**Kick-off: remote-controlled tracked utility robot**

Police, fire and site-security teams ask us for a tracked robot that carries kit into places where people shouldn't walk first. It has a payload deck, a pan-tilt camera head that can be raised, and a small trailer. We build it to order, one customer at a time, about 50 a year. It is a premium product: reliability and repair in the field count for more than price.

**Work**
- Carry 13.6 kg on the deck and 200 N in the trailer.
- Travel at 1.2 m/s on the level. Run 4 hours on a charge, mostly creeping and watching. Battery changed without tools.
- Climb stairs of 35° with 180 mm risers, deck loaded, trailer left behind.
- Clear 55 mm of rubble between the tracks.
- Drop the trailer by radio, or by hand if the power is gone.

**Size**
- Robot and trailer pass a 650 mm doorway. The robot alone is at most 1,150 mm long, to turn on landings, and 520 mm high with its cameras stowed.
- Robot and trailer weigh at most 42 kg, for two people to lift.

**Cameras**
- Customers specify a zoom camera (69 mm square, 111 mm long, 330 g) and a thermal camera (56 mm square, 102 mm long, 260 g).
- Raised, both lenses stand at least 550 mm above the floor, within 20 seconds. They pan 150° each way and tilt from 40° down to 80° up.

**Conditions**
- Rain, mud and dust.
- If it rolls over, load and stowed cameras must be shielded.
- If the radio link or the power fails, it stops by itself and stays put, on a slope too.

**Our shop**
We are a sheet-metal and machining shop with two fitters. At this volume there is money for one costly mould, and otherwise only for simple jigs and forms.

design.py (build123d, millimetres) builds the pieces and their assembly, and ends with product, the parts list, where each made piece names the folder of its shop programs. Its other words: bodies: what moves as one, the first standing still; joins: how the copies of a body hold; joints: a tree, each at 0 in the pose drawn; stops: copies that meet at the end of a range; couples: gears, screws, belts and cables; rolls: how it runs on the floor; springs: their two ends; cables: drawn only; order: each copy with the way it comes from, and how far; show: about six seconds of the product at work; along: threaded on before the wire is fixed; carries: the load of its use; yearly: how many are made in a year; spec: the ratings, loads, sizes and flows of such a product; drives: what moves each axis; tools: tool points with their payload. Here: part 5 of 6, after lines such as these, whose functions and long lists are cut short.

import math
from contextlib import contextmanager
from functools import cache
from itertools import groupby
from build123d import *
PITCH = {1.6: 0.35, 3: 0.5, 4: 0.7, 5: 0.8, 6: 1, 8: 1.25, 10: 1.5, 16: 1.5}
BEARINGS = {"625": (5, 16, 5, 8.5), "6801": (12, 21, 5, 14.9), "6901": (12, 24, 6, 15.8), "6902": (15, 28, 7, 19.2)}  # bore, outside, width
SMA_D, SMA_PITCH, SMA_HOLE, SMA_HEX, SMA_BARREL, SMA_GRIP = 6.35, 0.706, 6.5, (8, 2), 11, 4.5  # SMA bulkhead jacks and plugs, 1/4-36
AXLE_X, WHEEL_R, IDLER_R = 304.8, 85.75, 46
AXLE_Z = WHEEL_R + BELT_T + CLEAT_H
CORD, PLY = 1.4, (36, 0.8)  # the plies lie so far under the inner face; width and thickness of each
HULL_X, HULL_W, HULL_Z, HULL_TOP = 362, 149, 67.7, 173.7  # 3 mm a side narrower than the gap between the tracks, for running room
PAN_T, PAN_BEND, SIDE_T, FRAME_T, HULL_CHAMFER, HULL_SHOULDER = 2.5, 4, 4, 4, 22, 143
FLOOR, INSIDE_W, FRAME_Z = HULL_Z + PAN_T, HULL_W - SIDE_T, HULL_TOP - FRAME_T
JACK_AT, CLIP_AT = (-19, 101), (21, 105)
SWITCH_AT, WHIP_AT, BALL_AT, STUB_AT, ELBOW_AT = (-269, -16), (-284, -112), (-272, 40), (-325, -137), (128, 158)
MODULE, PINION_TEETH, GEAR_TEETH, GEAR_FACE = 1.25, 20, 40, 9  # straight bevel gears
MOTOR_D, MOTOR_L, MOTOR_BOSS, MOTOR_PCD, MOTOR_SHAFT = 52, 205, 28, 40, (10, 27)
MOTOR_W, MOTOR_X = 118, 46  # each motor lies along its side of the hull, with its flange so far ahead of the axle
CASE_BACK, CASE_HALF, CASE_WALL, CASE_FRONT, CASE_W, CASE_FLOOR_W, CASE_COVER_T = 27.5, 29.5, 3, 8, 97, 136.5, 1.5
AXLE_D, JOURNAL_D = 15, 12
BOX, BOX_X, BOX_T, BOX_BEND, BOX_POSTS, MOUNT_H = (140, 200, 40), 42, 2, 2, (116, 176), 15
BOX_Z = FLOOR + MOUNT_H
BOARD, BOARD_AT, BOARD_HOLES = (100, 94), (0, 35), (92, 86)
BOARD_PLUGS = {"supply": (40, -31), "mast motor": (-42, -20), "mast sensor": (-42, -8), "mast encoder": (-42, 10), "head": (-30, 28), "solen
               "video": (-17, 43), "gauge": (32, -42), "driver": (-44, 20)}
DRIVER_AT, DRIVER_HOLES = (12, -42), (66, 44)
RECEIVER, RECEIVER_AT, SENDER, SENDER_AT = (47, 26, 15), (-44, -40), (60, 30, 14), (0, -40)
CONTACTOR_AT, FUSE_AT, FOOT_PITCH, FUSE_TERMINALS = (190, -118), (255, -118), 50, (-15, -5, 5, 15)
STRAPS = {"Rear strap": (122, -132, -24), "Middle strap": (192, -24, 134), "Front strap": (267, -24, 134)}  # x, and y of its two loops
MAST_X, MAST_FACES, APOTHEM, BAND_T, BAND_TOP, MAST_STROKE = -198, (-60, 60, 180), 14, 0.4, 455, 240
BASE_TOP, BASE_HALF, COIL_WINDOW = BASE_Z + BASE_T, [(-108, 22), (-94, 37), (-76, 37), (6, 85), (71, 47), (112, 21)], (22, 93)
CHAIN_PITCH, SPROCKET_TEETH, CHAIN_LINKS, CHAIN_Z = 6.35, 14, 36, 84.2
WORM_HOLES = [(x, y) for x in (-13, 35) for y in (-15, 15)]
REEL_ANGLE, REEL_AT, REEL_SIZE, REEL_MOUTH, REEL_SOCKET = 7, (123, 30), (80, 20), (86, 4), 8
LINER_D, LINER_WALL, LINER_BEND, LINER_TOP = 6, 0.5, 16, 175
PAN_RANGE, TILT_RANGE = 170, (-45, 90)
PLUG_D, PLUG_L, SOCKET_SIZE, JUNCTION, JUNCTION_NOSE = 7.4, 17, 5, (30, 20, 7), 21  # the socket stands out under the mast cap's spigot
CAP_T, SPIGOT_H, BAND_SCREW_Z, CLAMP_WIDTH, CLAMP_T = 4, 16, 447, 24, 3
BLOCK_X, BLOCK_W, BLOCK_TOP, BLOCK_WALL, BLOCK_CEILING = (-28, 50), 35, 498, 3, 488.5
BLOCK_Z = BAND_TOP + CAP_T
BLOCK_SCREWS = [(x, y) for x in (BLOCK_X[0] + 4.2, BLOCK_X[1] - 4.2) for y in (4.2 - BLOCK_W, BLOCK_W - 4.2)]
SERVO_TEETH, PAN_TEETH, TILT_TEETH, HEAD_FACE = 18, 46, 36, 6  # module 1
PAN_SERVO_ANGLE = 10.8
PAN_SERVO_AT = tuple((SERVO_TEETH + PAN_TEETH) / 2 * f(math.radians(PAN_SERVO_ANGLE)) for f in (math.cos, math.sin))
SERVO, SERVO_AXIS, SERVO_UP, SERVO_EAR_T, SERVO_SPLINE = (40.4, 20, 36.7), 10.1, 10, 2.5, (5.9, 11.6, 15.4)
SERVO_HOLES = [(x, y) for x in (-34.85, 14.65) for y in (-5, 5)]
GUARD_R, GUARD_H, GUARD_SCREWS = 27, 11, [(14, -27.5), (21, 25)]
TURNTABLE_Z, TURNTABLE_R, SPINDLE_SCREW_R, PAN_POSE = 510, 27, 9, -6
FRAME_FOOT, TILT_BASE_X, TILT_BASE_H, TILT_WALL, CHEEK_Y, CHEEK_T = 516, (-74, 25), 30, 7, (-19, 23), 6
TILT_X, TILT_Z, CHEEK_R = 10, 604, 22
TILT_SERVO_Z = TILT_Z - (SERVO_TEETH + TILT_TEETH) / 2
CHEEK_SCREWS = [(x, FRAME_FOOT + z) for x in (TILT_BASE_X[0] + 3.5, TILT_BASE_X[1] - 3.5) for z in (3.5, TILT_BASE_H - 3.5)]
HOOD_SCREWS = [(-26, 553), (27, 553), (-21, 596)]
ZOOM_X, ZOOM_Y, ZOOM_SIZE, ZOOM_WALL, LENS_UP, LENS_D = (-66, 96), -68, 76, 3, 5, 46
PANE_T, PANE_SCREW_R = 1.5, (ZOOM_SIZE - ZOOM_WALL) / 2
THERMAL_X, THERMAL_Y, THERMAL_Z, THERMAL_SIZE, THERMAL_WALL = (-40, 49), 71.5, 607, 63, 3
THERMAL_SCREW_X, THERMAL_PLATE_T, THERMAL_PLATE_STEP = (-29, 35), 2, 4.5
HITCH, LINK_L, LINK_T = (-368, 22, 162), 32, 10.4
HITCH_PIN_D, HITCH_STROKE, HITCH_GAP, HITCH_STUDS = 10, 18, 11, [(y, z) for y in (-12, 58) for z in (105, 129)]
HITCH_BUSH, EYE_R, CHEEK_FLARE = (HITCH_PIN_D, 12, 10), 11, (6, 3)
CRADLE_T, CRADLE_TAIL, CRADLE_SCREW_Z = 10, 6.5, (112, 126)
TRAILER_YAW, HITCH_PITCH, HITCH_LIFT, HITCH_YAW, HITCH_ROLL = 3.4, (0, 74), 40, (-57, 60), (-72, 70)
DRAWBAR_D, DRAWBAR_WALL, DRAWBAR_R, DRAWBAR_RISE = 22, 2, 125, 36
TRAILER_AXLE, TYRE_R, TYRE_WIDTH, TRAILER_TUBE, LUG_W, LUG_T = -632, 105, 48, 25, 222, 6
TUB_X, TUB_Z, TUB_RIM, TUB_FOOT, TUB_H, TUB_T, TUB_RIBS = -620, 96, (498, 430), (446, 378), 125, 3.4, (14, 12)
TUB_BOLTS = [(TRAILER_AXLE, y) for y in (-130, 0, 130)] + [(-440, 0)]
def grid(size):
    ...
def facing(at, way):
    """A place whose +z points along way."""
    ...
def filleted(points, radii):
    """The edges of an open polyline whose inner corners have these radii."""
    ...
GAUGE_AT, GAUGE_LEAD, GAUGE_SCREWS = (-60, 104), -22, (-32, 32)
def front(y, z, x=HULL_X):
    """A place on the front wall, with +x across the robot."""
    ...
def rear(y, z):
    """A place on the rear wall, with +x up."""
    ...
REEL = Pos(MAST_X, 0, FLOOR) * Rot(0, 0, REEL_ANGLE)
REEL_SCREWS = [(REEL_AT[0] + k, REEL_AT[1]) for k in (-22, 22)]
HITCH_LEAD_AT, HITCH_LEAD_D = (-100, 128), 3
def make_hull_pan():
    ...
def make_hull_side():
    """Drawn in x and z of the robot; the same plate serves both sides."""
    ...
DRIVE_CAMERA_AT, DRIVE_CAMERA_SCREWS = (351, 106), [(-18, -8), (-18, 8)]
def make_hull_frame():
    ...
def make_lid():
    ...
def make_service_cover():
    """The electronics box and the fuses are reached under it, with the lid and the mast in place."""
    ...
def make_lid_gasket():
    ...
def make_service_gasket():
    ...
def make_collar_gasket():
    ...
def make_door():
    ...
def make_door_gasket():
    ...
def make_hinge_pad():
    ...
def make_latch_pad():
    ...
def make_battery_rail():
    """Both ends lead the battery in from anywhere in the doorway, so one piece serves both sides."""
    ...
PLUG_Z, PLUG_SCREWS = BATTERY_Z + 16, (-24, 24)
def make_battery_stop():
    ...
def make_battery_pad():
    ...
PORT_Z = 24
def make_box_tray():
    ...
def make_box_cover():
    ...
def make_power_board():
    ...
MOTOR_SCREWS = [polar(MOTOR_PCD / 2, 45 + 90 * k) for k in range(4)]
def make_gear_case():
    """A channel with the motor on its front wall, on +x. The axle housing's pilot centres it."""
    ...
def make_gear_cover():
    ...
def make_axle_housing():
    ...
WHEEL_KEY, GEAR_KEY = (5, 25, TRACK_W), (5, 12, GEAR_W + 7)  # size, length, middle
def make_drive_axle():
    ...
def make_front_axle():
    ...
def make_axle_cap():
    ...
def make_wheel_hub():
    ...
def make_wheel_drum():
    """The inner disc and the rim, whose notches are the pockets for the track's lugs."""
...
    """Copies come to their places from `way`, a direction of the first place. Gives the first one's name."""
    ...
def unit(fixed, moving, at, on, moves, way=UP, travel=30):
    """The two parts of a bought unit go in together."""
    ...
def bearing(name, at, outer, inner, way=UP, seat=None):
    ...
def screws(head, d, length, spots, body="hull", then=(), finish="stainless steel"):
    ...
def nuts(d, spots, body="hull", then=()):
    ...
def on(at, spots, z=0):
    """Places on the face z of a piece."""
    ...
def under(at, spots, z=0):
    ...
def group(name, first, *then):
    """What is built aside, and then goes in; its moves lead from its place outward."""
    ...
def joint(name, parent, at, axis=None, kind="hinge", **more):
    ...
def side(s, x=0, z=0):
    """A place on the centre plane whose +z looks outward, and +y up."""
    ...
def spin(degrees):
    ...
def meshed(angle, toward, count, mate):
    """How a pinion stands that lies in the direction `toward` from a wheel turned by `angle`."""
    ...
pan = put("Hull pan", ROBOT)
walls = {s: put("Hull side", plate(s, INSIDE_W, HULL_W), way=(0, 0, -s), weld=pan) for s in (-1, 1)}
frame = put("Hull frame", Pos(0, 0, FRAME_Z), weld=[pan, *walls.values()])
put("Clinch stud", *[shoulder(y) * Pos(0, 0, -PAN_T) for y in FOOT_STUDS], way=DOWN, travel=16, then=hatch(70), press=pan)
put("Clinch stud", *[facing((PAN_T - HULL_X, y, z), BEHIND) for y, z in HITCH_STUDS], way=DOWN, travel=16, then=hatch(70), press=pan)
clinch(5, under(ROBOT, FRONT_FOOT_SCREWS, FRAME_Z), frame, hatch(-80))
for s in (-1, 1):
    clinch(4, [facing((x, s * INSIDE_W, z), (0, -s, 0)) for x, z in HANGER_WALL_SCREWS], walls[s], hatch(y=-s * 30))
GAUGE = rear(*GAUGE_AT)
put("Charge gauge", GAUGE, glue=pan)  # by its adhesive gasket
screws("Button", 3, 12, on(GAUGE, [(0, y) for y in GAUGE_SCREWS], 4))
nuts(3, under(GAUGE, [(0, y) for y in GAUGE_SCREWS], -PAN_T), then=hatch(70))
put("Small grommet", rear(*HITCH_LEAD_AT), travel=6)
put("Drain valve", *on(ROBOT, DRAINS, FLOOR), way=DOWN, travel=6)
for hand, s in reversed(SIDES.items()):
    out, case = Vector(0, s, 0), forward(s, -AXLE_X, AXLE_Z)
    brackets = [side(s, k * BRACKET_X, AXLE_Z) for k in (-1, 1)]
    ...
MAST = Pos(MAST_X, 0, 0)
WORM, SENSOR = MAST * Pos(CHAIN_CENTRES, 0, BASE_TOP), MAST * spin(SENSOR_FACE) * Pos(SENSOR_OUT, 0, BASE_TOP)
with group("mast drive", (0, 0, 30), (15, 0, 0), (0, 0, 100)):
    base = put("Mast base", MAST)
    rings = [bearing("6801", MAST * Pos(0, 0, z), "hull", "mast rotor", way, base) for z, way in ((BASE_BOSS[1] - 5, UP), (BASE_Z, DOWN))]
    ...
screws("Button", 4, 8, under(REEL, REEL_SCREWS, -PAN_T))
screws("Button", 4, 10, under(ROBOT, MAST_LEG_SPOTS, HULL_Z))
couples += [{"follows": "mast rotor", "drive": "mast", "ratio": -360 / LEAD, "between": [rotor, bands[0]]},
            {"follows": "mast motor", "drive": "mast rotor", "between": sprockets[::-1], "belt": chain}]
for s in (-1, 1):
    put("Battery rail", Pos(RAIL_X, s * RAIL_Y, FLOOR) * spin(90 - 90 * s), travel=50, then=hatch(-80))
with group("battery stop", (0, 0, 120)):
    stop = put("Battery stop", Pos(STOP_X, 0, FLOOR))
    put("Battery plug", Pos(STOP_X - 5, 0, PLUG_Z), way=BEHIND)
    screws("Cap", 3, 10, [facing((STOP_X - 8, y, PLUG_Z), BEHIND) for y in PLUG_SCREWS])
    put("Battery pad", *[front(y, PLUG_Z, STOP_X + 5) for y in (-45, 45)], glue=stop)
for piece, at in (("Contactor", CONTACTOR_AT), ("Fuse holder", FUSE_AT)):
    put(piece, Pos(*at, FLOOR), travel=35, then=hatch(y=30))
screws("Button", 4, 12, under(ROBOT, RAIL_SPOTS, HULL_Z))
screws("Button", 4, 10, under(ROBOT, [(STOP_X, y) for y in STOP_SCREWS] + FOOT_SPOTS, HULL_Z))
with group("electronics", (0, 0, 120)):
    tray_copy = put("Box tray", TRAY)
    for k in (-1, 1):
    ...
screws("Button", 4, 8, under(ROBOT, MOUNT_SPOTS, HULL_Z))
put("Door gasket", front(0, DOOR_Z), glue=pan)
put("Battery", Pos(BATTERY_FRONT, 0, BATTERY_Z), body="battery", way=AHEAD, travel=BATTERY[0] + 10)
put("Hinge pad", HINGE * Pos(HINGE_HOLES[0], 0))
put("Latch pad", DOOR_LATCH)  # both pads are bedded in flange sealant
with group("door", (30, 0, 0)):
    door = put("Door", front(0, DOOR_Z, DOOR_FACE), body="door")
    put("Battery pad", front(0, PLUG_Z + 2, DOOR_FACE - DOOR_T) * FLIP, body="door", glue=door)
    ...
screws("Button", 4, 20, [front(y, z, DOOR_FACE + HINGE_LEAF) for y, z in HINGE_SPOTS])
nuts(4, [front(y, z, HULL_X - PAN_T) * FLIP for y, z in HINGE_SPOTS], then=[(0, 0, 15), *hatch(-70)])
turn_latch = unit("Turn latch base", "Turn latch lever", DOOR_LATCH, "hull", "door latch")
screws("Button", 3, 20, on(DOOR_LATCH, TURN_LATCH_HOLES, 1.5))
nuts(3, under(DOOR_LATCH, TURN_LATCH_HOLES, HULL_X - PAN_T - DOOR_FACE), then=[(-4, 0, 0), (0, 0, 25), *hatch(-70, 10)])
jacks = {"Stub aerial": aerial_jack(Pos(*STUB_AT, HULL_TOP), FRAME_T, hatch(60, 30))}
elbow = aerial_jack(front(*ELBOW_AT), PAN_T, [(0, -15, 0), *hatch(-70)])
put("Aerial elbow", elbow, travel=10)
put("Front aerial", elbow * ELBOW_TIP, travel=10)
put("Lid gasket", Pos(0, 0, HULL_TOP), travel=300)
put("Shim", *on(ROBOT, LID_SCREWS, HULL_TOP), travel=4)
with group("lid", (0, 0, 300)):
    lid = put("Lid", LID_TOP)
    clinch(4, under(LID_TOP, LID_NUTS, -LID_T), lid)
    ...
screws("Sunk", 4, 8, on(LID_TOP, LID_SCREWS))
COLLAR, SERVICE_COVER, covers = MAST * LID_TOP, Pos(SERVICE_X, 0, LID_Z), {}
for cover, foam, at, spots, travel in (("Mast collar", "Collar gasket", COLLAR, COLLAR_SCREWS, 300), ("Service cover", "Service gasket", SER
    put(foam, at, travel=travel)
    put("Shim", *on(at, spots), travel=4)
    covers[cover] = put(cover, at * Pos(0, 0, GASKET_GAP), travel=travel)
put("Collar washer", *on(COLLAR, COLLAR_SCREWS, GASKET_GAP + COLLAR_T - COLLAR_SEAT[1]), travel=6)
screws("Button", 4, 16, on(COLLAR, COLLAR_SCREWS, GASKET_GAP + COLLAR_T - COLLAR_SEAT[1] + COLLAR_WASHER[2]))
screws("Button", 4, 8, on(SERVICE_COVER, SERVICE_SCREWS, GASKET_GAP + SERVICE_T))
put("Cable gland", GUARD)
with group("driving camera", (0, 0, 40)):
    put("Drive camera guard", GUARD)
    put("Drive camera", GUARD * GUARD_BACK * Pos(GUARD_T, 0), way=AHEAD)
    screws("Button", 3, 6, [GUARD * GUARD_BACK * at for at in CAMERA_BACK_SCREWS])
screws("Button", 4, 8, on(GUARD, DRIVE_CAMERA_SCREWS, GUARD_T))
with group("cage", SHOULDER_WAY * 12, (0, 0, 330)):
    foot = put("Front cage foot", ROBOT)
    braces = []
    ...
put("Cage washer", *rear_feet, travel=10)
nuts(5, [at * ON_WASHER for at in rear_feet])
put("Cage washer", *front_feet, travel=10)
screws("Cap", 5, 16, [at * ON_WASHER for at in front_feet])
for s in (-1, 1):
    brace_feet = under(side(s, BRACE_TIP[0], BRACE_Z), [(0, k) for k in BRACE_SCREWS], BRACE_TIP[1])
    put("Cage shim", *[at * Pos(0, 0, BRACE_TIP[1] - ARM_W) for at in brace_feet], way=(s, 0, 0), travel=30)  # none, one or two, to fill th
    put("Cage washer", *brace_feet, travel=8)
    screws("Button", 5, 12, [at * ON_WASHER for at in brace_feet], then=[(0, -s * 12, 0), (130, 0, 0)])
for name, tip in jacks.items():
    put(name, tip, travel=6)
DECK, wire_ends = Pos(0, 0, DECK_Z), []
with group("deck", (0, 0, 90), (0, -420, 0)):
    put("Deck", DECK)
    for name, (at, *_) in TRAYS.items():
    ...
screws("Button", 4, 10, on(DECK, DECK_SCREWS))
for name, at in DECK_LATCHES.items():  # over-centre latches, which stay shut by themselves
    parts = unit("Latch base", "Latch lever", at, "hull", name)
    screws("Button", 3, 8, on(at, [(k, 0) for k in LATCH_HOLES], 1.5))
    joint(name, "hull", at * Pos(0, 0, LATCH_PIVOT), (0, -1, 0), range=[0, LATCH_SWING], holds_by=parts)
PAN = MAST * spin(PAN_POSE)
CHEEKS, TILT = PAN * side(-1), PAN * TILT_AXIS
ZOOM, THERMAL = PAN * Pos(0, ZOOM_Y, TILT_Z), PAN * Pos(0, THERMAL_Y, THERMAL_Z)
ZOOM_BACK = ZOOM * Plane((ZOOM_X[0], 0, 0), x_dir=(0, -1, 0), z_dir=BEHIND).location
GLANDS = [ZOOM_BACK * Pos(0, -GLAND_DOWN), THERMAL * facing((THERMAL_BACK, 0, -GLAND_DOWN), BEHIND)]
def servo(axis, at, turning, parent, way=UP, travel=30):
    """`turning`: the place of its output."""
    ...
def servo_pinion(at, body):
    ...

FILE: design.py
with group("head", (0, 0, 40)):
    block = put("Pan block", MAST, body="mast")
    rings = [bearing("6801", MAST * Pos(0, 0, z), "mast", "pan", way, block) for z, way in ((BLOCK_TOP - 5, UP), (PAN_BEARING_Z, DOWN))]
    turning = MAST * Pos(*PAN_SERVO.position) * meshed(PAN_POSE, PAN_SERVO_ANGLE, PAN_TEETH, SERVO_TEETH)
    pan_servo = servo("Pan", MAST * PAN_SERVO, turning, "mast", DOWN, 50)
    screws("Cap", 3, 8, under(MAST * PAN_SERVO, SERVO_HOLES), "mast")
    small = servo_pinion(turning, "pan servo")
    spindle = put("Pan spindle", PAN, body="pan", press=rings)
    put("Cable bush", PAN * Pos(0, 0, SPINDLE_TOP), body="pan", press=spindle)
    put("Circlip 12", PAN * Pos(0, 0, PAN_BEARING_Z - 1), body="pan", way=DOWN, snap=spindle)
    guard = put("Pan guard", MAST * Pos(0, 0, BLOCK_TOP), body="mast")
    screws("Button", 3, 8, on(MAST, GUARD_SCREWS, BLOCK_TOP + GUARD_LUG_T), "mast")
    with group("mast cap", (0, 0, -30)):
        cap = put("Mast cap", MAST, body="mast")
        junction = MAST * Pos(0, 0, BLOCK_Z)
        put("Head junction", junction, body="mast", glue=cap)
    screws("Sunk", 3, 10, under(MAST, BLOCK_SCREWS, BAND_TOP), "mast")
    put("Breather", *under(MAST, [VENT_AT], BAND_TOP), body="mast")
    put("Head plug", junction * JUNCTION_SOCKET, body="mast")  # the reel's lead, drawn up out of the column; its ring is locked in the open
    couples.append({"follows": "pan servo", "drive": "pan", "ratio": -PAN_TEETH / SERVO_TEETH, "between": [small, spindle]})

    lattice = put("Tilt base", PAN, body="pan")
    screws("Cap", 3, 20, on(PAN, SPINDLE_SCREWS, FRAME_FOOT + TILT_WALL), "pan")
    splitter = PAN * Pos(sum(SPLITTER_X) / 2, SPLITTER_Y, FRAME_FOOT + TILT_WALL)
    put("Cable splitter", splitter, body="pan", glue=lattice)
    put("Head plug", splitter * SPLITTER_SOCKET, body="pan", travel=8, then=[(0, 0, 30)])
    across = Vector(along(PAN, ACROSS))
    with group("left cheek", across * 60):
        left = put("Left tilt cheek", PAN * side(1) * Pos(0, 0, CHEEK_Y[1]), body="pan")
        bearing("6801", TILT * Pos(0, 0, CHEEK_OUT[1] - BEARINGS["6801"][2]), "pan", "tilt", seat=left)
        put("Servo spacer", *under(PAN * TILT_SERVO, SERVO_HOLES), body="pan", way=DOWN)
        turning = PAN * TILT_SERVO * meshed(90, -90, TILT_TEETH, SERVO_TEETH)
        tilt_servo = servo("Tilt", PAN * TILT_SERVO, turning, "pan")
        screws("Cap", 3, 30, on(PAN * TILT_SERVO, SERVO_HOLES, SERVO_EAR_T), "pan")
        small = servo_pinion(turning, "tilt servo")
    screws("Button", 3, 10, under(CHEEKS, CHEEK_SCREWS, -CHEEK_OUT[1]), "pan")
    put("Tilt hood", CHEEKS * Pos(0, 0, -CHEEK_Y[1]), body="pan", travel=60)
    put("Tapping screw", *under(CHEEKS, HOOD_SCREWS, -CHEEK_OUT[1]), body="pan", travel=14)

    flat = JOURNAL_D / 2 - FLAT_DEPTH
    with group("zoom camera", across * -80):
        put("Zoom housing", ZOOM, body="tilt")
        put("Zoom camera", ZOOM, body="tilt", way=AHEAD, travel=130)
        screws("Sunk", 3, 8, [ZOOM * at for at in ZOOM_SCREWS[0] + ZOOM_SCREWS[1]], "tilt")
        window = ZOOM * front(0, 0, BEZEL_X)
        bezel = put("Zoom bezel", window, body="tilt")  # it and the back are bedded in non-setting sealant
        put("Lens glass", window * Pos(0, LENS_UP, BEZEL_T - 3), body="tilt", glue=bezel)
        screws("Sunk", 4, 10, on(window, BEZEL_SCREWS, BEZEL_T), "tilt")
        pane = ZOOM * front(0, 0, ZOOM_X[1])
        put("Zoom pane", pane, body="tilt")
        screws("Cap", 1.6, 6, on(pane, PANE_SCREWS, PANE_T), "tilt")
        put("Zoom back", ZOOM_BACK, body="tilt")
        screws("Sunk", 3, 8, [ZOOM * at for at in ZOOM_BACK_SCREWS], "tilt")
        put("Cable gland", GLANDS[0], body="tilt")
        with group("tilt shaft", across * 20):
            shaft = put("Tilt shaft", TILT, body="tilt")
            stop_pin = put("Tilt stop pin", TILT * Pos(*TILT_STOP_AT, ZOOM_INNER), body="tilt", travel=10, press=shaft)
        screws("Sunk", 3, 8, on(TILT, FLANGE_SCREWS, ZOOM_INNER + FLANGE_T), "tilt")
        with group("right cheek", across * 70):
            right = put("Right tilt cheek", CHEEKS * Pos(0, 0, -CHEEK_Y[0]), body="pan")
            bearing("6801", TILT * Pos(0, 0, CHEEK_OUT[0]), "pan", "tilt", DOWN, right)
        large = put("Tilt gear", TILT, body="tilt", travel=60)
        screws("Set", 5, 5, [TILT * facing((flat + 5, 0, SET_SCREW_Y[0]), AHEAD)], "tilt")
    screws("Button", 3, 10, on(CHEEKS, CHEEK_SCREWS, -CHEEK_OUT[0]), "pan")
    put("Tapping screw", *on(CHEEKS, HOOD_SCREWS[:2], -CHEEK_OUT[0]), body="pan", travel=14)
    couples.append({"follows": "tilt servo", "drive": "tilt", "ratio": -TILT_TEETH / SERVO_TEETH, "between": [small, large]})
    with group("thermal camera", across * 20):
        put("Thermal housing", THERMAL, body="tilt")
        put("Thermal camera", THERMAL, body="tilt", way=AHEAD, travel=100)
        put("Thermal plate", THERMAL * side(-1) * Pos(0, 0, THERMAL_SIZE / 2), body="tilt")
        screws("Button", 4, 10, [THERMAL * at * Pos(0, 0, THERMAL_PLATE_T) for at in THERMAL_SCREWS[:4]], "tilt")
        screws("Button", 4, 8, [THERMAL * at for at in THERMAL_SCREWS[4:]], "tilt")
        put("Cable gland", GLANDS[1], body="tilt")
        put("Thermal hub", TILT, body="tilt", way=DOWN)
        screws("Sunk", 3, 10, under(TILT, FLANGE_SCREWS, THERMAL_INNER - FLANGE_T), "tilt")
    screws("Set", 3, 4, [TILT * facing((flat + 4, 0, SET_SCREW_Y[1]), AHEAD)], "tilt")
clamp_spots = [MAST * spin(a) * front(0, BAND_SCREW_Z, APOTHEM + BAND_T) for a in MAST_FACES]
clamps = [put("Band clamp", at, body="mast") for at in clamp_spots]
screws("Button", 3, 10, [at * Pos(0, 0, CLAMP_T) for at in clamp_spots], "mast")
PAN_ENDS = [-PAN_RANGE - PAN_POSE, PAN_RANGE - PAN_POSE]
joint("pan", "mast", MAST * Pos(0, 0, BLOCK_TOP), range=PAN_ENDS)
joint("pan servo", "mast", MAST * PAN_SERVO)
joint("tilt", "pan", TILT, -across, range=list(TILT_RANGE))
joint("tilt servo", "pan", PAN * TILT_SERVO)
stops = [{"joint": name, "at": end, "between": pair} for name, ends, pair in (("pan", PAN_ENDS, [lattice, guard]), ("tilt", TILT_RANGE, [stop_pin, right])) for end in ends]
stops.append({"joint": "mast", "at": -MAST_STROKE, "between": [clamps[0], covers["Mast collar"]]})

# ---- Hitch and trailer
SOLENOID = Plane((HITCH[0], HITCH[1] - HITCH_GAP / 2 - HITCH_CHEEKS[0], HITCH[2]), x_dir=(-0.6, 0, -0.8), z_dir=ACROSS).location
with group("hitch", (-60, 0, 0)):
    bracket = put("Hitch bracket", ROBOT)
    put("Hitch bush", facing((HITCH[0], HITCH[1] + HITCH_GAP / 2, HITCH[2]), ACROSS), press=bracket)
    put("Hitch cradle", ROBOT, way=BEHIND, travel=40)
    screws("Cap", 4, 12, [at * Pos(0, 0, CRADLE_TAIL) for at in CRADLE_SCREWS])
    with group("solenoid", (0, -30, 0)):  # it is screwed in, turned until its knob points down and back, and locked by its nut
        solenoid = unit("Solenoid", "Hitch pin", SOLENOID, "hull", "hitch pin", DOWN)
        put("Ring nut", SOLENOID * Pos(0, 0, -RING_NUT[0]), travel=40)
nuts(5, [rear(*spot) * Pos(0, 0, HITCH_PLATE_T) for spot in HITCH_STUDS])
TRAILER = Pos(FORK_AT.X, FORK_AT.Y) * spin(TRAILER_YAW)
SWIVEL = TRAILER * DRAWBAR_SLOPE
FORK = Plane(FORK_AT, x_dir=along(LINK), z_dir=along(SWIVEL)).location
with group("trailer", (-60, 0, 10)):
    bar = put("Drawbar", TRAILER, body="trailer")
    beam = put("Trailer axle", TRAILER * Pos(TRAILER_AXLE, 0, RACK_Z - TRAILER_TUBE / 2), body="trailer", way=BEHIND, weld=bar)
    for hand, s in SIDES.items():
        at, body = TRAILER * side(s, TRAILER_AXLE, TYRE_R), f"{hand} trailer wheel"
        put("Axle lug", at * Pos(0, 0, LUG_W), body="trailer", weld=beam)
        put("Wheel sleeve", at * Pos(0, 0, LUG_W + LUG_T), body="trailer")
        unit("Trailer rim", "Trailer tyre", at * Pos(0, 0, LUG_W + LUG_T + HUB_L / 2), body, body, travel=60)
        put("Washer M10", at * Pos(0, 0, LUG_W + LUG_T + HUB_L), body="trailer")
        screws("Cap", 10, 65, [at * Pos(0, 0, LUG_W + LUG_T + HUB_L + 2)], "trailer")
        nuts(10, [at * Pos(0, 0, LUG_W) * FLIP], "trailer")
        joint(body, "trailer", at * Pos(0, 0, LUG_W + LUG_T + HUB_L / 2), along(TRAILER, ACROSS))
    put("Crush sleeve", *on(TRAILER, TUB_BOLTS[:-1], RACK_Z - TRAILER_TUBE + 2), body="trailer")
    put("Trailer stay", TRAILER * Pos(0, 0, RACK_Z), body="trailer")
    put("Tub", TRAILER * Pos(TUB_X, 0, TUB_Z), body="trailer", travel=150)
    put("Large washer", *on(TRAILER, TUB_BOLTS, TUB_Z + TUB_T), body="trailer")
    screws("Button", 6, 45, on(TRAILER, TUB_BOLTS, TUB_Z + TUB_T + 1.6), "trailer")
    nuts(6, under(TRAILER, TUB_BOLTS[:-1], RACK_Z - TRAILER_TUBE) + under(TRAILER, TUB_BOLTS[-1:], RACK_Z - DRAWBAR_D), "trailer")
    with group("coupler", Vector(along(SWIVEL)) * -45):
        fork = put("Hitch coupler", FORK, body="hitch yaw")
        put("Drawbar bush", SWIVEL, body="trailer", travel=40)
        put("Stem washer", FORK * Pos(0, 0, BUSH_END + 0.1), body="hitch yaw")
        screws("Button", 5, 10, [FORK * Pos(0, 0, BUSH_END + 1.3)], "hitch yaw")
        eye = put("Hitch eye", LINK, body="hitch pitch", way=BEHIND)
        put("Hitch bush", facing((HITCH[0], HITCH[1] - HITCH_BUSH[2] / 2, HITCH[2]), ACROSS), body="hitch pitch", travel=12, press=eye)
        put("Fork pin", FORK * facing((-12, 0, 0), AHEAD), body="hitch yaw", press=fork)
    screws("Button", 3, 5, [SWIVEL * at for at in BUSH_SCREWS], "trailer")
steps[0][-1]["aside"] = {solenoid[1]: [0, -HITCH_STROKE, 0]}  # the knob or the solenoid holds the pin back for the eye
joint("hitch pin", "hull", SOLENOID, (0, -1, 0), "slide", range=[0, HITCH_STROKE])
# The eye, fork and swivel have no stops, and work together like a ball as the trailer follows. Over a crest the eye also dips 75 degrees.
joint("hitch pitch", "hull", Pos(*HITCH), ACROSS, range=list(HITCH_PITCH))
joint("hitch yaw", "hitch pitch", FORK, along(LINK), range=list(HITCH_YAW), after={"hitch pitch": HITCH_LIFT})
joint("trailer", "hitch yaw", SWIVEL * Pos(0, 0, BUSH_SCREW_Z), range=list(HITCH_ROLL), after={"hitch pitch": HITCH_LIFT})


# ======== The list of pieces

BLACK, BLUE_BLACK, POWDER, BRIGHT = "#17181c anodised", "#141c2c anodised", "#17181c paint", "aluminium"

MADE = [
    ("aluminium 5052-H32", BLACK, "Hull pan, Hull side, Hull frame, Drive camera guard, Seat plate, Service cover, Carrier hanger, Band clamp, Thermal plate, Trailer stay"),
    ("aluminium 5052-H32", BLUE_BLACK, "Lid, Deck"),
    ("aluminium 5052-H32", BRIGHT, "Spool yoke, Gear cover"),
    ("aluminium 6061-T6", BLACK, "Door, Hinge pad, Latch pad, Axle housing, Wheel hub, Idler collar, Idler nut, Cross bracket, Side beam, Arm pad, "
     "Mast cap, Pan block, Pan guard, Tilt base, Right tilt cheek, Left tilt cheek, Thermal hub, Zoom back, Hitch bracket, Hitch cradle"),
    ("aluminium 6061-T6", POWDER, "Cage hoop, Right cage rail, Left cage rail, Cage cross tube, Right cage diagonal, Left cage diagonal, Cage brace, Brace plate, Rear cage foot, "
     "Front cage foot, Drawbar, Axle lug"),
    ("aluminium 6061-T6", BRIGHT, "Gear case, Battery stop, Axle cap, Mast base, Zoom bezel, Hitch eye, Hitch coupler"),
    ("aluminium 6063-T6", BLACK, "Roller carrier, Zoom housing, Thermal housing"),
    ("aluminium 6063-T6", POWDER, "Trailer axle"),
    ("aluminium 7075-T6", BLACK, "Right nose arm, Left nose arm, Pan spindle, Tilt gear, Tilt shaft, Spool arbor"),
    ("alloy steel 42CrMo4", "zinc steel", "Idler axle"),
    ("brass C360", "brass", "Drawbar bush"),
    ("stainless steel 303", "stainless steel", "Drive axle, Front axle, Mast rotor"),
    ("stainless steel 304", "stainless steel", "Cable liner"),
    ("stainless spring steel 301", "#6b5046 steel", "Mast band A, Mast band B, Mast band C"),
    ("acetal (POM)", "#15161a plastic", "Wheel disc, Wheel drum, Idler, Roller, Battery rail, Right deck rest, Left deck rest, Large tray, Small tray, Deck stop, Deck shoe, "
     "Deck fence, Band spool, Band guide, Band former, Mast collar, Lug guide"),
    ("PA12", "#15161a plastic", "Tilt hood"),
    ("PC", "clear", "Box tray, Box cover, Zoom pane"),
    ("HDPE", "#2a2b30 plastic", "Tub"),
    ("rubber NR", "#2b2d33 rubber", "Track"),
    ("foam", "black rubber", "Lid gasket, Service gasket, Collar gasket, Door gasket, Battery pad"),
    ("FR4", "green", "Power board"),
]
for material, finish, names in MADE:
    pieces.update({name: {"folder": name.lower().replace(" ", "_"), "material": material, "finish": finish} for name in names.split(", ")})
for letter in "ABC":
    pieces[f"Mast band {letter}"]["flexible"] = True


def holes(d, depth, spots, male=False, pitch=None):
    """Threads that run from these places along their -z."""
    return [{"male": male, "d": d, "pitch": pitch or PITCH[d], "from": xyz(at.position), "to": xyz((at * Pos(0, 0, -depth)).position)} for at in spots]


def stud(d, length, at=ROBOT, pitch=None):
    return holes(d, length, [at], True, pitch)


def bought(name, *parts):
    """Each part: its piece, material, finish, grams, and its threads."""
    for piece, material, finish, grams, *threads in parts:
        pieces[piece] = {"bought": name, "material": material, "finish": finish, "grams": grams, **({"threads": sum(threads, [])} if threads else {})}


PLASTIC, STAINLESS, RUBBER = ("PA6", "#15161a plastic"), ("stainless steel 304", "stainless steel"), ("rubber NBR", "black rubber")
STEEL, ALLOY, BRASS = ("steel C45", "steel"), ("aluminium 6061-T6", BLACK), ("brass C360", "nickel")
pieces.update({piece: {"bought": name} for piece, name in {"Clinch stud": "STUD M5x15", "Insert": "INSERT M4x4", "Dowel pin": "ISO2338 4x50", "Fork pin": "ISO2338 6x24",
                                                           "Tilt stop pin": "ISO2338 3x8", "Washer M10": "ISO7089 M10", "Tapping screw": "TAPPING 2.9x13"}.items()})
for piece, (size, length, _), grams in (("Gear key", GEAR_KEY, 2.1), ("Wheel key", WHEEL_KEY, 4.7)):
    bought(f"parallel key DIN6885 A {size} x {size} x {length}, steel C45", (piece, *STEEL, grams))
bought(f"straight bevel gear, module {MODULE}, {GEAR_TEETH} teeth for {PINION_TEETH}, case-hardened, bore 15 with keyway", ("Drive gear", "case-hardening steel 16MnCr5", "steel", 95))
bought(f"straight bevel pinion, module {MODULE}, {PINION_TEETH} teeth for {GEAR_TEETH}, case-hardened, bore 10, cross-drilled", ("Drive pinion", "case-hardening steel 16MnCr5", "steel", 38))
bought(f"endless woven aramid belt {TRACK_LENGTH:.0f} x {PLY[0]} x {PLY[1]}, dipped for bonding to rubber", ("Track cord", "fabric", "#2b2d33 fabric", 62))
bought("heavy slotted spring pin ISO 8752 4 x 20", ("Pinion pin", "spring steel", "blackened steel", 1.3))
bought("spiral power spring in a case 44 x 13, with an 8 mm D hub and a peg, stainless, 0.4 N m at three of its eight turns", ("Spool spring", *PLASTIC, 45))
bought("round slotted nut DIN 1804 M16 x 1.5, 32 x 7", ("Ring nut", "steel C45", "blackened steel", 30, holes(16, RING_NUT[0], [Pos(0, 0, RING_NUT[0])])))
bought("aluminium round spacer M4 x 20, plain, outside 8", ("Hanger spacer", *ALLOY, 2))
bought("shaft circlip DIN 471 15 x 1, groove 14.3 x 1.1", ("Circlip 15", "spring steel", "blackened steel", 0.7))
bought("shaft circlip DIN 471 12 x 1, groove 11.5 x 1.1", ("Circlip 12", "spring steel", "blackened steel", 0.5))
bought("rotary shaft seal 17 x 30 x 7, type A, nbr", ("Shaft seal", *RUBBER, 6))
bought("aluminium round spacer M5 x 6, plain, outside 8", ("Roller spacer", "aluminium 6061-T6", BRIGHT, 0.5))
bought("aluminium round spacer M3 x 20, plain, outside 6", ("Servo spacer", "aluminium 6061-T6", BRIGHT, 1.1))
bought("aluminium round spacer M6 x 23, plain, outside 10", ("Crush sleeve", "aluminium 6061-T6", BRIGHT, 2.9))
bought("steel spacer sleeve 10.2 x 16 x 44", ("Wheel sleeve", "mild steel S235", "zinc steel", 41))
bought("large or penny washer ISO7093 M6, 18 x 1.6, zinc steel", ("Large washer", "mild steel S235", "zinc steel", 2.8))
for d, length, across, grams in ((4, 25, 7, 6), (4, 40, 7, 10), (3, 10, 5.5, 1.6)):
    bought(f"hexagon standoff M{d} x {length}, female-female, {across} across flats", (f"Standoff M{d}x{length}", *BRASS, grams, holes(d, length, [Pos(0, 0, length)])))
bought("thin panel nut M12x0.75, hexagon 14, 2 thick, brass", ("Panel nut", *BRASS, 1, holes(12, 2, [Pos(0, 0, 2)], pitch=0.75)))
bought("large or penny washer ISO7093 M5, 15 x 1.2, stainless", ("Stem washer", *STAINLESS, 1.4))
bought("heavy washer DIN 7349 M5, 15 x 2, stainless", ("Cage washer", *STAINLESS, 2.4))
bought("shim washer 5.3 x 15 x 1, stainless", ("Cage shim", *STAINLESS, 1.2))
bought("heavy washer DIN 7349 M4, 12 x 1.6, stainless", ("Collar washer", *STAINLESS, 1.2))
bought("large or penny washer ISO7093 M4, 12 x 1, stainless", ("Arbor washer", *STAINLESS, 0.8))
bought("wrapped composite bush 10 x 12 x 10, lined with PTFE", ("Hitch bush", "PTFE", "zinc steel", 2.6))
bought("shim ring DIN 988 4 x 8 x 1, stainless", ("Shim", *STAINLESS, 0.3))
bought("rubber one-way drain valve for an 8 mm hole, 2.5 mm panel", ("Drain valve", *RUBBER, 0.4))
bought("rubber grommet for a 16 mm hole, 2 mm panel", ("Large grommet", *RUBBER, 1))
bought("rubber sealing grommet for an 8 mm hole, 2.5 mm panel, tight on 3 mm", ("Small grommet", *RUBBER, 0.4))
bought("slit nylon cable bush 7.8 x 4.2 x 20, with collar", ("Cable bush", *PLASTIC, 0.8))
bought("spring cable reel 80 x 20, 5 N, 0.4 m of travel, with 1.2 m of unbroken high-flex lead, nine cores", ("Cable reel", *PLASTIC, 125, holes(4, 8, under(ROBOT, REEL_SCREWS))))
bought("miniature round plug, nine poles, keyed, screw-locking, with a cable clamp for 50 N, 7.4 across, IP67", ("Head plug", *BRASS, 3, stud(SOCKET_SIZE, SOCKET_SIZE, pitch=0.5)))
bought("moulded cable junction, one socket in and two leads out, IP67", ("Head junction", *PLASTIC, 7, holes(SOCKET_SIZE, SOCKET_SIZE + 1, [JUNCTION_SOCKET], pitch=0.5)))
bought("moulded cable splitter, one socket in and three leads out, IP67", ("Cable splitter", *PLASTIC, 6, holes(SOCKET_SIZE, SOCKET_SIZE + 1, [SPLITTER_SOCKET], pitch=0.5)))
bought("anti-vibration mount 15 x 15, M4 male and female", ("Rubber mount", *RUBBER, 7, holes(4, 6, [FLIP]), stud(4, 10, Pos(0, 0, MOUNT_H + 10))))
bought("nylon P-clip 12 mm, 12 wide, M5, black", ("Cable clip", *PLASTIC, 1.2))
bought("cable gland M8, 3 to 5 mm, IP68", ("Cable gland", *PLASTIC, 2, stud(8, 8)))
bought("membrane breather vent M8, IP67", ("Breather", *PLASTIC, 3, stud(8, 4)))
bought("planetary gear motor 24 V 100 W, 52 mm, 15:1, 300 rpm, 3.1 N m, gearhead for 10 N m, with 500-count encoder, a thermistor in its windings and a spring-applied brake 0.6 N m, 24 V 8 W", ("Drive motor", "mild steel S235", "steel", 1630, holes(4, 9, on(ROBOT, MOTOR_SCREWS))),
       ("Drive motor shaft", *STEEL, 30))
bought("self-locking worm gear motor 24 V 15 W, 100 rpm, 0.65 N m, with two-channel encoder and 8 mm D shaft", ("Mast motor", "zinc", "zinc steel", 340, holes(4, 6, under(ROBOT, WORM_HOLES))), ("Mast motor shaft", *STEEL, 10))
for piece, d in (("Rotor sprocket", JOURNAL_D), ("Motor sprocket", 8)):
    bought(f"sprocket 04C-1, {SPROCKET_TEETH} teeth, bore {d}, set screw", (piece, *STEEL, 25, holes(4, 10.5 - d / 2, [facing((10.5, 0, SPROCKET_SCREW_Z), AHEAD)])))
bought(f"roller chain 04C-1, {CHAIN_LINKS} links, endless", ("Chain", *STEEL, 30))
bought("inductive proximity sensor on a foot, 4 mm range, 5 to 30 V", ("Mast sensor", *PLASTIC, 8))
for axis, kind in (("Pan", "five-turn, with a five-turn potentiometer"), ("Tilt", "270 deg")):
    bought(f"hobby servo standard 65 g, digital, {kind}, 12 V, 2 A at stall, 3.2 N m", (f"{axis} servo", *PLASTIC, 64), (f"{axis} servo output", *STEEL, 1, holes(3, 5, [Pos(0, 0, SERVO_SPLINE[2])])))
bought(f"servo pinion, module 1, {SERVO_TEETH} teeth, for the 25T spline, steel", ("Servo pinion", *STEEL, 10))
bought("zoom block camera in its cradle, with serial control, 12 V 5 W", ("Zoom camera", *PLASTIC, 330, holes(3, 10, ZOOM_SCREWS[0] + ZOOM_SCREWS[1]), holes(4, 8, [facing((BEZEL_X, y, z), AHEAD) for y, z in BEZEL_SCREWS])))
bought("thermal camera with 19 mm lens, 12 V 2 W", ("Thermal camera", *ALLOY, 260, holes(4, 10, THERMAL_SCREWS), holes(8, 9, [facing((THERMAL_BACK, 0, -GLAND_DOWN), BEHIND)])))
bought("driving camera with lamp, 12 V 3 W, IP67", ("Drive camera", "aluminium 6061-T6", "chrome", 30, holes(3, 6, CAMERA_BACK_SCREWS)))
bought("window glass 50 x 3, coated", ("Lens glass", "glass", "clear", 15))
bought("butt hinge 56 x 38, stainless, opens 90 deg to its stop", ("Fixed leaf", *STAINLESS, 30), ("Moving leaf", *STAINLESS, 25))
bought("over-centre latch 60 x 22, stainless", ("Latch base", *STAINLESS, 10), ("Latch lever", *STAINLESS, 16))
bought("catch plate for an over-centre latch, stainless", ("Latch keeper", *STAINLESS, 6))
bought("turn latch 55 x 36, with a friction pivot, stainless", ("Turn latch base", *STAINLESS, 12), ("Turn latch lever", *STAINLESS, 22))
bought("wedge strike for a turn latch, acetal", ("Latch strike", "acetal (POM)", "#15161a plastic", 3))
bought("footman loop for 30 mm webbing, stainless", ("Footman loop", *STAINLESS, 10))
for name in STRAPS:
    bought(f"webbing strap 30 mm with cam buckle, {name.split()[0].lower()}", (name, "fabric", "#23242b fabric", 22))
bought("crimp eye M4 for 2 mm wire rope", ("Wire eye", *STAINLESS, 2))
for piece, name, grams in (("Whip aerial", "folding whip aerial 900 MHz", 35), ("Stub aerial", "stub aerial 2.4 GHz", 12), ("Ball aerial", "ball aerial 5.8 GHz", 12), ("Front aerial", "whip aerial 2.4 GHz", 18)):
    bought(f"{name}, SMA plug", (piece, *PLASTIC, grams, holes(SMA_D, SMA_GRIP, [ROBOT], pitch=SMA_PITCH)))
bought("SMA bulkhead jack, IP67, with 0.7 m of RG316 coaxial lead and a right-angle MMCX plug", ("Aerial jack", *BRASS, 4, stud(SMA_D, SMA_BARREL, pitch=SMA_PITCH)))
bought("nut for an SMA bulkhead jack, 1/4-36, hexagon 8", ("Jack nut", *BRASS, 0.4, holes(SMA_D, SMA_HEX[1], [Pos(0, 0, SMA_HEX[1])], pitch=SMA_PITCH)))
bought("right-angle SMA adapter, plug to jack, gold-plated", ("Aerial elbow", "brass C360", "brass", 9, holes(SMA_D, SMA_GRIP, [ROBOT], pitch=SMA_PITCH), stud(SMA_D, 7, ELBOW_TIP, SMA_PITCH)))
bought("latching push switch 12 mm, 30 V 3 A, IP67", ("Main switch", *ALLOY, 9, stud(12, 10, pitch=0.75)))
bought("charging socket 5.5 x 2.5, M8, 30 V 5 A, with cap", ("Charge jack", *BRASS, 8, stud(8, 8)))
bought("battery gauge, eight steps, 24 V, potted, with adhesive gasket", ("Charge gauge", *PLASTIC, 8))
bought("LiFePO4 battery pack 25.6 V 12.8 Ah, with protection board and thermistor, 40 A", ("Battery", "ABS", "#23324a plastic", 2900))
bought("blind-mate battery plug, two poles, 60 A, floating 1.5 mm each way in its flange", ("Battery plug", *PLASTIC, 20))
for piece, name, grams in (("Contactor", "DC contactor 24 V coil, 50 A, two make and two break contacts", 190), ("Fuse holder", "fuse holder, three ways, with a 40 A, a 10 A and a 5 A fuse, 32 V", 40)):
    bought(name, (piece, *PLASTIC, grams, holes(4, 8, on(ROBOT, [(k * FOOT_PITCH / 2, 0) for k in (-1, 1)], 8))))
bought("two-channel motor driver 24 V 2 x 30 A, programmable, with inputs for encoders, thermistors and a speed limit, and a current and I2t limit and a brake output on each channel", ("Motor driver", "aluminium 6061-T6", "#2a3f78 paint", 65, holes(3, 6, on(ROBOT, grid(DRIVER_HOLES), 6))))
bought("radio control receiver, 900 MHz and 2.4 GHz, 8 channels, 5 V, with fail-safe and two MMCX sockets", ("Receiver", *PLASTIC, 18))
bought("video sender, 2.4 and 5.8 GHz, with three inputs that a radio channel selects and two MMCX sockets, 12 V 5 W", ("Video sender", *ALLOY, 45))
bought("tubular pull solenoid 32 x 75, nose M16 x 1.5, 24 V 60 W at 10% duty, 25 N, 18 mm stroke, spring return, with release knob",
       ("Solenoid", "mild steel S235", POWDER, 350, stud(16, NOSE_THREAD[1] - NOSE_THREAD[0], Pos(0, 0, NOSE_THREAD[1]))),
       ("Hitch pin", *STAINLESS, 30))
bought("wheel 210 x 48 with knobbed tyre, plain bore 16", ("Trailer rim", "aluminium A380", BRIGHT, 190), ("Trailer tyre", "rubber NR", "#2b2d33 rubber", 380))

# ======== Electrics
# Rails:  25.6 V, 40 A: battery, plug, 40 A fuse, the contactor's first pole, motor driver (6 mm2).
#         25.6 V, 10 A: a second fuse, the contactor's second pole, power board (1.5 mm2).
#         25.6 V, 5 A: a third fuse feeds the main switch and the charging socket (0.75 mm2). Both return to the plug's minus pole.
#         Step-down converters on the power board: 12 V, 5 A for the head; 12 V, 3 A for the video sender and the driving camera;
#         5 V, 3 A for the receiver, the controller, and the mast's sensor and encoder. At most the battery gives 2 x 16 + 6 + 1 = 39 A.
# Stop:   the main switch on the lid feeds the contactor's coil, so it cuts every drive. Whenever the contactor drops, its two break
#         contacts short the track motors (4 x 1.5 mm2), and the brakes lose their current and set. Without a radio
#         signal the receiver sets all channels to neutral, and the hitch stays shut.
# Track motors, 5 A rated: channels 1 and 2 of the driver. Each gives 16 A at most, and its I2t limit would take that back to 5 A after 5 s
#         (10 A after 15 s), which doesn't hold the robot on stairs. So just before that, or when a motor's thermistor reaches 100 C, the driver halts
#         both tracks and sets both brakes. It drives on only once 16 A are free again and the windings are below 90 C.
#         Brakes, 8 W each to release and 2 W to hold off, at half voltage: the driver's brake outputs drop whenever both tracks stand.
#         One cable each, with 2 x 1.5 mm2, four cores from the encoder and two from the thermistor to the driver's inputs, and two to the brake.
# Mast motor, 0.7 A rated and 2.5 A stalled: bridge on the power board, which limits it to 0.94 A. That is 120 N on an overhang, or 13 N m
#         at a camera's far corner, where the column bears over 20. Its worm is its brake. The board finds the top of the stroke by the mast
#         sensor, counts down from there by both channels of the motor's encoder, and switches off after 0.2 s without a count.
#         Unless the mast is within 40 mm of its bottom stop, a line from the board holds the driver to 0.3 m/s and to gentle ramps.
# Hitch solenoid, 2.5 A for two seconds, at a standstill: low-side switch on the power board, 5 A, with a freewheel diode.
# Pan and tilt servos, 12 V and 2 A each at stall, and both cameras, 12 V and 0.6 A. Their cable has nine cores: two each of 0.25 mm2
#         for 12 V and ground, pan, tilt, the zoom's serial line, and two for video. The reel keeps it taut in the column, and it plugs
#         into the junction on the mast cap. From there one lead goes to the pan servo; the other makes a loose turn, which takes the pan's
#         twist, rises through the spindle, and plugs into the splitter. The pan servo's potentiometer spans the whole range, so it needs no homing.
# Receiver, eight channels: the two tracks to the driver; mast, hitch and zoom to the board's controller; pan and tilt through the board
#         to the head; and the choice of camera, which the board passes to the video sender with the head's two video signals.
# Aerials: each is screwed onto an SMA jack in the hull, whose coaxial lead runs to the receiver (whip and stub) or the video sender.
# Charge gauge: 25.6 V from the power board, behind a 0.5 A fuse.

cables = []


def cable(d, colour, *way, bend=3.2):
    """A cable round these corners, bent to so many diameters. A body's name holds for the corners after it."""
    body, owners, corners = "hull", [], []
    for item in way:
        if isinstance(item, str):
            body = item
        else:
            owners.append(body)
            corners.append(item)
    edges = filleted(corners, [bend * d] * len(corners))
    ends = [(owners[(k + 1) // 2], edge, 0) for k, edge in enumerate(edges)] + [(body, edges[-1], 1)]
    cables.append({"d": d, "finish": colour, "through": [[owner, xyz(edge @ t), xyz(edge % t)] for owner, edge, t in ends]})


def head(x, y, z):
    return (PAN * Pos(x, y, z)).position


def plug(name, up=0, aside=0):
    """Over a connector of the power board."""
    return BOX_X + BOARD_AT[0] + BOARD_PLUGS[name][0], BOARD_AT[1] + BOARD_PLUGS[name][1] + aside, up or BOARD_TOP


RED, DARK = "#b0241c rubber", "black rubber"
PORTS, BOARD_TOP, DRIVER_TOP = BOX_Z + PORT_Z, BOX_Z + BOX_T + 11.6, BOX_Z + BOX_T + 17
MOTOR_END, OVER_MOTOR = MOTOR_X + MOTOR_L - AXLE_X, AXLE_Z + CASE_HALF + 4
FUSE_OUT, FUSE_BOARD, FUSE_SWITCH, FUSE_IN = [(FUSE_AT[0] + x, FUSE_AT[1]) for x in FUSE_TERMINALS]
RELAY_IN, RELAY_OUT = [(CONTACTOR_AT[0] + x, CONTACTOR_AT[1]) for x in (10, -10)]
cable(5, RED, (128, 6, PLUG_Z + 6), (128, 6, 147), (128, -100, 147), (*FUSE_IN, 147), (*FUSE_IN, FLOOR + 30))
cable(5, RED, (*FUSE_OUT, FLOOR + 30), (*FUSE_OUT, 139), (*RELAY_IN, 139), (*RELAY_IN, FLOOR + 52))
cable(5, RED, (*RELAY_OUT, FLOOR + 52), (*RELAY_OUT, 143), (133, -118, 133), (133, -81, PORTS), (84, -81, PORTS), (84, -55, DRIVER_TOP - 1))
cable(5, DARK, (130, -15, PLUG_Z + 2), (130, -32, PORTS), (102, -32, PORTS), (87, -32, DRIVER_TOP - 1))
cable(3, RED, (*FUSE_BOARD, FLOOR + 30), (*FUSE_BOARD, 112), (228, -108, 110), (CONTACTOR_AT[0] + 19, -108, 110))
cable(3, RED, (CONTACTOR_AT[0] - 19, -106, 112), (150, -106, 113), (150, -88, 120), (124, -88, 122), (124, -32, PORTS + 4.2), (100, -32, PORTS + 4.2), plug("supply", 122, 2.5), plug("supply", BOARD_TOP + 10, 2.5))
cable(3, DARK, (82, -29, DRIVER_TOP), (82, -29, 120), plug("supply", 120, -2.5), plug("supply", BOARD_TOP + 10, -2.5))
cable(5.5, DARK, (CONTACTOR_AT[0] - 19, -112, 100), (138, -112, 100), (138, -75, PORTS), (100, -75, PORTS), (50, -75, PORTS + 4), (27, -48, DRIVER_TOP))
cable(6, DARK, (22, -30, DRIVER_TOP - 1), (6, -30, PORTS), (-56, -30, PORTS), (-56, -30, 150), (MOTOR_END - 10, MOTOR_W, 150), (MOTOR_END - 10, MOTOR_W, AXLE_Z + 21.5))
cable(6, DARK, (24, -55, DRIVER_TOP - 1), (14, -80, PORTS), (MOTOR_END - 8, -80, PORTS), (MOTOR_END - 12, -96.5, AXLE_Z + 5))
cable(3, DARK, plug("mast motor"), plug("mast motor", PORTS), (-17, 29, PORTS), (-52, 29, PORTS), (-52, 15.5, BASE_TOP + 16))
cable(2.5, DARK, plug("mast encoder"), plug("mast encoder", PORTS), (plug("mast encoder")[0], 75, PORTS), (-62, 75, PORTS), (-62, 15.5, BASE_TOP + 16))
cable(2.5, DARK, plug("mast sensor"), plug("mast sensor", PORTS), (-17, 35, PORTS), (-70, 35, PORTS), (-110, 106, 140), (SENSOR.position.X, 106, 140), (SENSOR.position.X, 0, 140),
      (SENSOR * Pos(0, 0, SENSOR_H)).position)
cable(2, DARK, plug("driver"), plug("driver", 122), (24, -34, 122), (24, -34, DRIVER_TOP))
hub = (REEL * Pos(*REEL_AT, REEL_SIZE[1])).position
cable(4, DARK, plug("head"), plug("head", PORTS + 4), (-12, 80, PORTS), (-62, 80, PORTS), (hub.X, hub.Y, PORTS), hub)
cable(4, DARK, *[(REEL * Pos(*spot)).position for spot in LINER_LINE[:2]], "mast", (MAST_X, 0, BLOCK_Z - JUNCTION_NOSE - PLUG_L), bend=LINER_BEND / 4)
cable(4, DARK, "mast", *[(MAST_X + x, y, BLOCK_Z + z) for x, y, z in ((8, -JUNCTION[1] / 2, 3.5), (8, -28, 3.5), (-21, -28, 5), (-21, 29, 8), (11, 29, 9.2))],
      "pan", head(0, 0, BLOCK_Z + 9.2), head(0, 0, SPLITTER_Z), head(SPLITTER_X[1] + PLUG_L, 0, SPLITTER_Z), bend=3.05)
cable(2, DARK, "mast", (MAST_X + JUNCTION[0] / 2, 4, BLOCK_Z + 3.5), (MAST_X + PAN_SERVO_AT[0] - SERVO[1] / 2, 4, BLOCK_Z + 3.5))
# The two cameras' loops are long enough for the whole tilt.
cable(4, DARK, "pan", head(SPLITTER_X[0], 0, SPLITTER_Z), head(-58, 0, SPLITTER_Z), head(-58, 0, 566), head(-100, -8, 586), "tilt", head(-146, -38, 586), head(-146, ZOOM_Y, 586),
      head(-104, ZOOM_Y, TILT_Z - GLAND_DOWN), head(ZOOM_CAMERA_BACK, ZOOM_Y, TILT_Z - GLAND_DOWN))
cable(3, DARK, "pan", head(SPLITTER_X[0], 7, SPLITTER_Z), head(-58, 10, SPLITTER_Z), head(-58, 10, 566), head(-108, 24, 578), "tilt", head(-108, THERMAL_Y, THERMAL_Z - GLAND_DOWN), (GLANDS[1] * Pos(0, 0, -9)).position)
cable(2, DARK, "pan", head(SPLITTER_X[1], 7, SPLITTER_Z), head(-8, 12, SPLITTER_Z), head(-8, 12, TILT_SERVO_Z - SERVO[1] / 2))
cable(3, DARK, (SWITCH_AT[0], SWITCH_AT[1] - 5, 165), (SWITCH_AT[0], -45, 165), (-205, -134, OVER_MOTOR), (MOTOR_END + 10, -134, OVER_MOTOR), (MOTOR_END + 18, -138, CLIP_AT[1] - 13), (70, -138, CLIP_AT[1] - 13),
      (100, -126, 100), (CONTACTOR_AT[0] - 19, -126, 100))
cable(HITCH_LEAD_D, DARK, plug("solenoid"), plug("solenoid", 121), (20, -74, 121), (-10, -74.5, PORTS), (-60, -74.5, PORTS), (-100, -106, OVER_MOTOR), (-336, -106, OVER_MOTOR), (-348, *HITCH_LEAD_AT), (HITCH[0] - 17, *HITCH_LEAD_AT),
      (HITCH[0], HITCH_LEAD_AT[0], HITCH[2]), (SOLENOID * Pos(0, 0, -SOLENOID_L)).position)
cable(2.5, DARK, *[(GAUGE * Pos(0, GAUGE_LEAD, z)).position for z in (-PAN_T - 3, -18)], (-310, -100, OVER_MOTOR + 8), (-100, -100, OVER_MOTOR + 4), (-60, -76.5, PORTS + 3.8), (-10, -76.5, PORTS + 3.8),
      (40, -82, 124), plug("gauge", 124), plug("gauge"))
cable(3, RED, (JACK_AT[0], 13 - HULL_W, JACK_AT[1]), (JACK_AT[0], -116, JACK_AT[1]), (120, -116, JACK_AT[1]), (160, -95, 108), (FUSE_SWITCH[0], -95, 108), (FUSE_SWITCH[0], FUSE_AT[1] + 3, FLOOR + 27))
cable(2.5, DARK, (JACK_AT[0], 13 - HULL_W, JACK_AT[1] - 2), (JACK_AT[0], -112, 94), (120, -112, 80), (131, -8, 80), (131, -8, PLUG_Z - 6))
cable(2.5, RED, (FUSE_SWITCH[0], FUSE_AT[1] - 3, FLOOR + 27), (FUSE_SWITCH[0], -138, 104), (228, -138, 104), (CONTACTOR_AT[0] + 19, -126, 100))
cable(2.5, DARK, (CONTACTOR_AT[0] - 19, -108, 84), (127, -108, 84), (127, -12, 84), (127, -12, PLUG_Z - 6))
cable(3, DARK, (*DRIVE_CAMERA_AT, HULL_TOP + DRIVE_CAMERA_Z - 22), (*DRIVE_CAMERA_AT, 148), (118, 100, 148), (118, -32, 138), (BOX_X + SENDER[0] / 2, -32, 138))
whip, stub, ball, bow = [[(tip * Pos(0, 0, -JACK_TAIL - k)).position for k in (0, 12)] for tip in (jacks["Whip aerial"], jacks["Stub aerial"], jacks["Ball aerial"], elbow)]
cable(2.5, DARK, *whip, (-110, -112, 150), (-62, -35.5, PORTS), (-2, -35.5, PORTS + 2), (-2, -35.5, BOX_Z + BOX_T + RECEIVER[2]))
cable(2.5, DARK, *stub, (-110, -124, 152), (-62, -33.5, PORTS + 4), (-20, -33.5, PORTS + 4), (-9, -42, PORTS + 4), (-9, -42, BOX_Z + BOX_T + RECEIVER[2]))
cable(2.5, DARK, *ball, (-230, 98, 156), (20, 98, 158), (20, -25, 138))
cable(2.5, DARK, *bow, (60, 112, 158), (50, -25, 138))
cable(2, DARK, (-4, -20, BOX_Z + BOX_T + RECEIVER[2]), (-4, -20, 112), plug("receiver", 112), plug("receiver"))
cable(2, DARK, (11, -44, 96), (19, -44, 96))
cable(3, DARK, plug("video"), plug("video", 121), (98, 76, 121), (104, 78, PORTS), (124, 78, PORTS), (124, 78, 140), (36, 60, 140), (36, -25, 138))
for a, b in zip(wire_ends[::2], wire_ends[1::2]):  # keeper wires over the trays
    a, b = [(end * Pos(0, 20, 2.6)).position for end in (a, b)]
    cable(2, "stainless steel", a, a + Vector(0, 0, 44), b + Vector(0, 0, 44), b, bend=19)

if __name__ == "__main__":
    assembly = Compound(children=[
        *[at * make_hull_pan() for at in places["Hull pan"]],  # Hull pan
        *[at * make_hull_side() for at in places["Hull side"]],  # Hull side
        *[at * make_hull_frame() for at in places["Hull frame"]],  # Hull frame
        *[at * make_gear_case() for at in places["Gear case"]],  # Gear case
        *[at * make_gear_cover() for at in places["Gear cover"]],  # Gear cover
        *[at * make_drive_pinion() for at in places["Drive pinion"]],  # Drive pinion
        *[at * make_axle_housing() for at in places["Axle housing"]],  # Axle housing
        *[at * make_drive_axle() for at in places["Drive axle"]],  # Drive axle
        *[at * make_drive_gear() for at in places["Drive gear"]],  # Drive gear

        *[at * make_front_axle() for at in places["Front axle"]],  # Front axle
        *[at * make_arm_pad() for at in places["Arm pad"]],  # Arm pad
        *[at * make_left_nose_arm() for at in places["Left nose arm"]],  # Left nose arm
        *[at * make_cross_bracket() for at in places["Cross bracket"]],  # Cross bracket
        *[at * make_roller_carrier() for at in places["Roller carrier"]],  # Roller carrier
        *[at * make_lug_guide() for at in places["Lug guide"]],  # Lug guide
        *[at * make_carrier_hanger() for at in places["Carrier hanger"]],  # Carrier hanger
        *[at * make_roller() for at in places["Roller"]],  # Roller
        *[at * make_wheel_hub() for at in places["Wheel hub"]],  # Wheel hub
        *[at * make_wheel_disc() for at in places["Wheel disc"]],  # Wheel disc
        *[at * make_wheel_drum() for at in places["Wheel drum"]],  # Wheel drum
        *[at * make_idler_axle() for at in places["Idler axle"]],  # Idler axle
        *[at * make_idler_collar() for at in places["Idler collar"]],  # Idler collar
        *[at * make_idler_nut() for at in places["Idler nut"]],  # Idler nut
        *[at * make_idler() for at in places["Idler"]],  # Idler
        *[at * make_track() for at in places["Track"]],  # Track
        *[at * make_track_cord() for at in places["Track cord"]],  # Track cord
        *[at * make_side_beam() for at in places["Side beam"]],  # Side beam
        *[at * make_seat_plate() for at in places["Seat plate"]],  # Seat plate
        *[at * make_axle_cap() for at in places["Axle cap"]],  # Axle cap
        *[at * make_right_nose_arm() for at in places["Right nose arm"]],  # Right nose arm
        *[at * make_cable_liner() for at in places["Cable liner"]],  # Cable liner
        *[at * make_mast_base() for at in places["Mast base"]],  # Mast base
        *[at * make_mast_rotor() for at in places["Mast rotor"]],  # Mast rotor
        *[at * make_spool_yoke() for at in places["Spool yoke"]],  # Spool yoke
        *[at * make_band_spool() for at in places["Band spool"]],  # Band spool
        *[at * make_spool_arbor() for at in places["Spool arbor"]],  # Spool arbor
        *[at * make_band_guide() for at in places["Band guide"]],  # Band guide
        *[at * make_band_former() for at in places["Band former"]],  # Band former
        *[at * make_mast_band_a() for at in places["Mast band A"]],  # Mast band A
        *[at * make_mast_band_b() for at in places["Mast band B"]],  # Mast band B
        *[at * make_mast_band_c() for at in places["Mast band C"]],  # Mast band C
        *[at * make_battery_rail() for at in places["Battery rail"]],  # Battery rail
        *[at * make_battery_stop() for at in places["Battery stop"]],  # Battery stop
        *[at * make_battery_pad() for at in places["Battery pad"]],  # Battery pad
        *[at * make_box_tray() for at in places["Box tray"]],  # Box tray
        *[at * make_power_board() for at in places["Power board"]],  # Power board
        *[at * make_box_cover() for at in places["Box cover"]],  # Box cover
        *[at * make_door_gasket() for at in places["Door gasket"]],  # Door gasket
        *[at * make_hinge_pad() for at in places["Hinge pad"]],  # Hinge pad
        *[at * make_latch_pad() for at in places["Latch pad"]],  # Latch pad
        *[at * make_door() for at in places["Door"]],  # Door
        *[at * make_lid_gasket() for at in places["Lid gasket"]],  # Lid gasket
        *[at * make_lid() for at in places["Lid"]],  # Lid
        *[at * make_right_deck_rest() for at in places["Right deck rest"]],  # Right deck rest
        *[at * make_left_deck_rest() for at in places["Left deck rest"]],  # Left deck rest
        *[at * make_collar_gasket() for at in places["Collar gasket"]],  # Collar gasket
        *[at * make_mast_collar() for at in places["Mast collar"]],  # Mast collar
        *[at * make_service_gasket() for at in places["Service gasket"]],  # Service gasket
        *[at * make_service_cover() for at in places["Service cover"]],  # Service cover
        *[at * make_drive_camera_guard() for at in places["Drive camera guard"]],  # Drive camera guard
        *[at * make_front_cage_foot() for at in places["Front cage foot"]],  # Front cage foot
        *[at * make_cage_brace() for at in places["Cage brace"]],  # Cage brace
        *[at * make_brace_plate() for at in places["Brace plate"]],  # Brace plate
        *[at * make_cage_hoop() for at in places["Cage hoop"]],  # Cage hoop
        *[at * make_right_cage_rail() for at in places["Right cage rail"]],  # Right cage rail
        *[at * make_cage_cross_tube() for at in places["Cage cross tube"]],  # Cage cross tube
        *[at * make_left_cage_rail() for at in places["Left cage rail"]],  # Left cage rail
        *[at * make_right_cage_diagonal() for at in places["Right cage diagonal"]],  # Right cage diagonal
        *[at * make_rear_cage_foot() for at in places["Rear cage foot"]],  # Rear cage foot
        *[at * make_left_cage_diagonal() for at in places["Left cage diagonal"]],  # Left cage diagonal
        *[at * make_deck() for at in places["Deck"]],  # Deck
        *[at * make_large_tray() for at in places["Large tray"]],  # Large tray
        *[at * make_small_tray() for at in places["Small tray"]],  # Small tray
        *[at * make_deck_shoe() for at in places["Deck shoe"]],  # Deck shoe
        *[at * make_deck_stop() for at in places["Deck stop"]],  # Deck stop
        *[at * make_deck_fence() for at in places["Deck fence"]],  # Deck fence
        *[at * make_pan_block() for at in places["Pan block"]],  # Pan block
        *[at * make_pan_spindle() for at in places["Pan spindle"]],  # Pan spindle
        *[at * make_pan_guard() for at in places["Pan guard"]],  # Pan guard
        *[at * make_mast_cap() for at in places["Mast cap"]],  # Mast cap
        *[at * make_band_clamp() for at in places["Band clamp"]],  # Band clamp
        *[at * make_tilt_base() for at in places["Tilt base"]],  # Tilt base
        *[at * make_left_tilt_cheek() for at in places["Left tilt cheek"]],  # Left tilt cheek
        *[at * make_tilt_hood() for at in places["Tilt hood"]],  # Tilt hood
        *[at * make_tilt_gear() for at in places["Tilt gear"]],  # Tilt gear
        *[at * make_right_tilt_cheek() for at in places["Right tilt cheek"]],  # Right tilt cheek
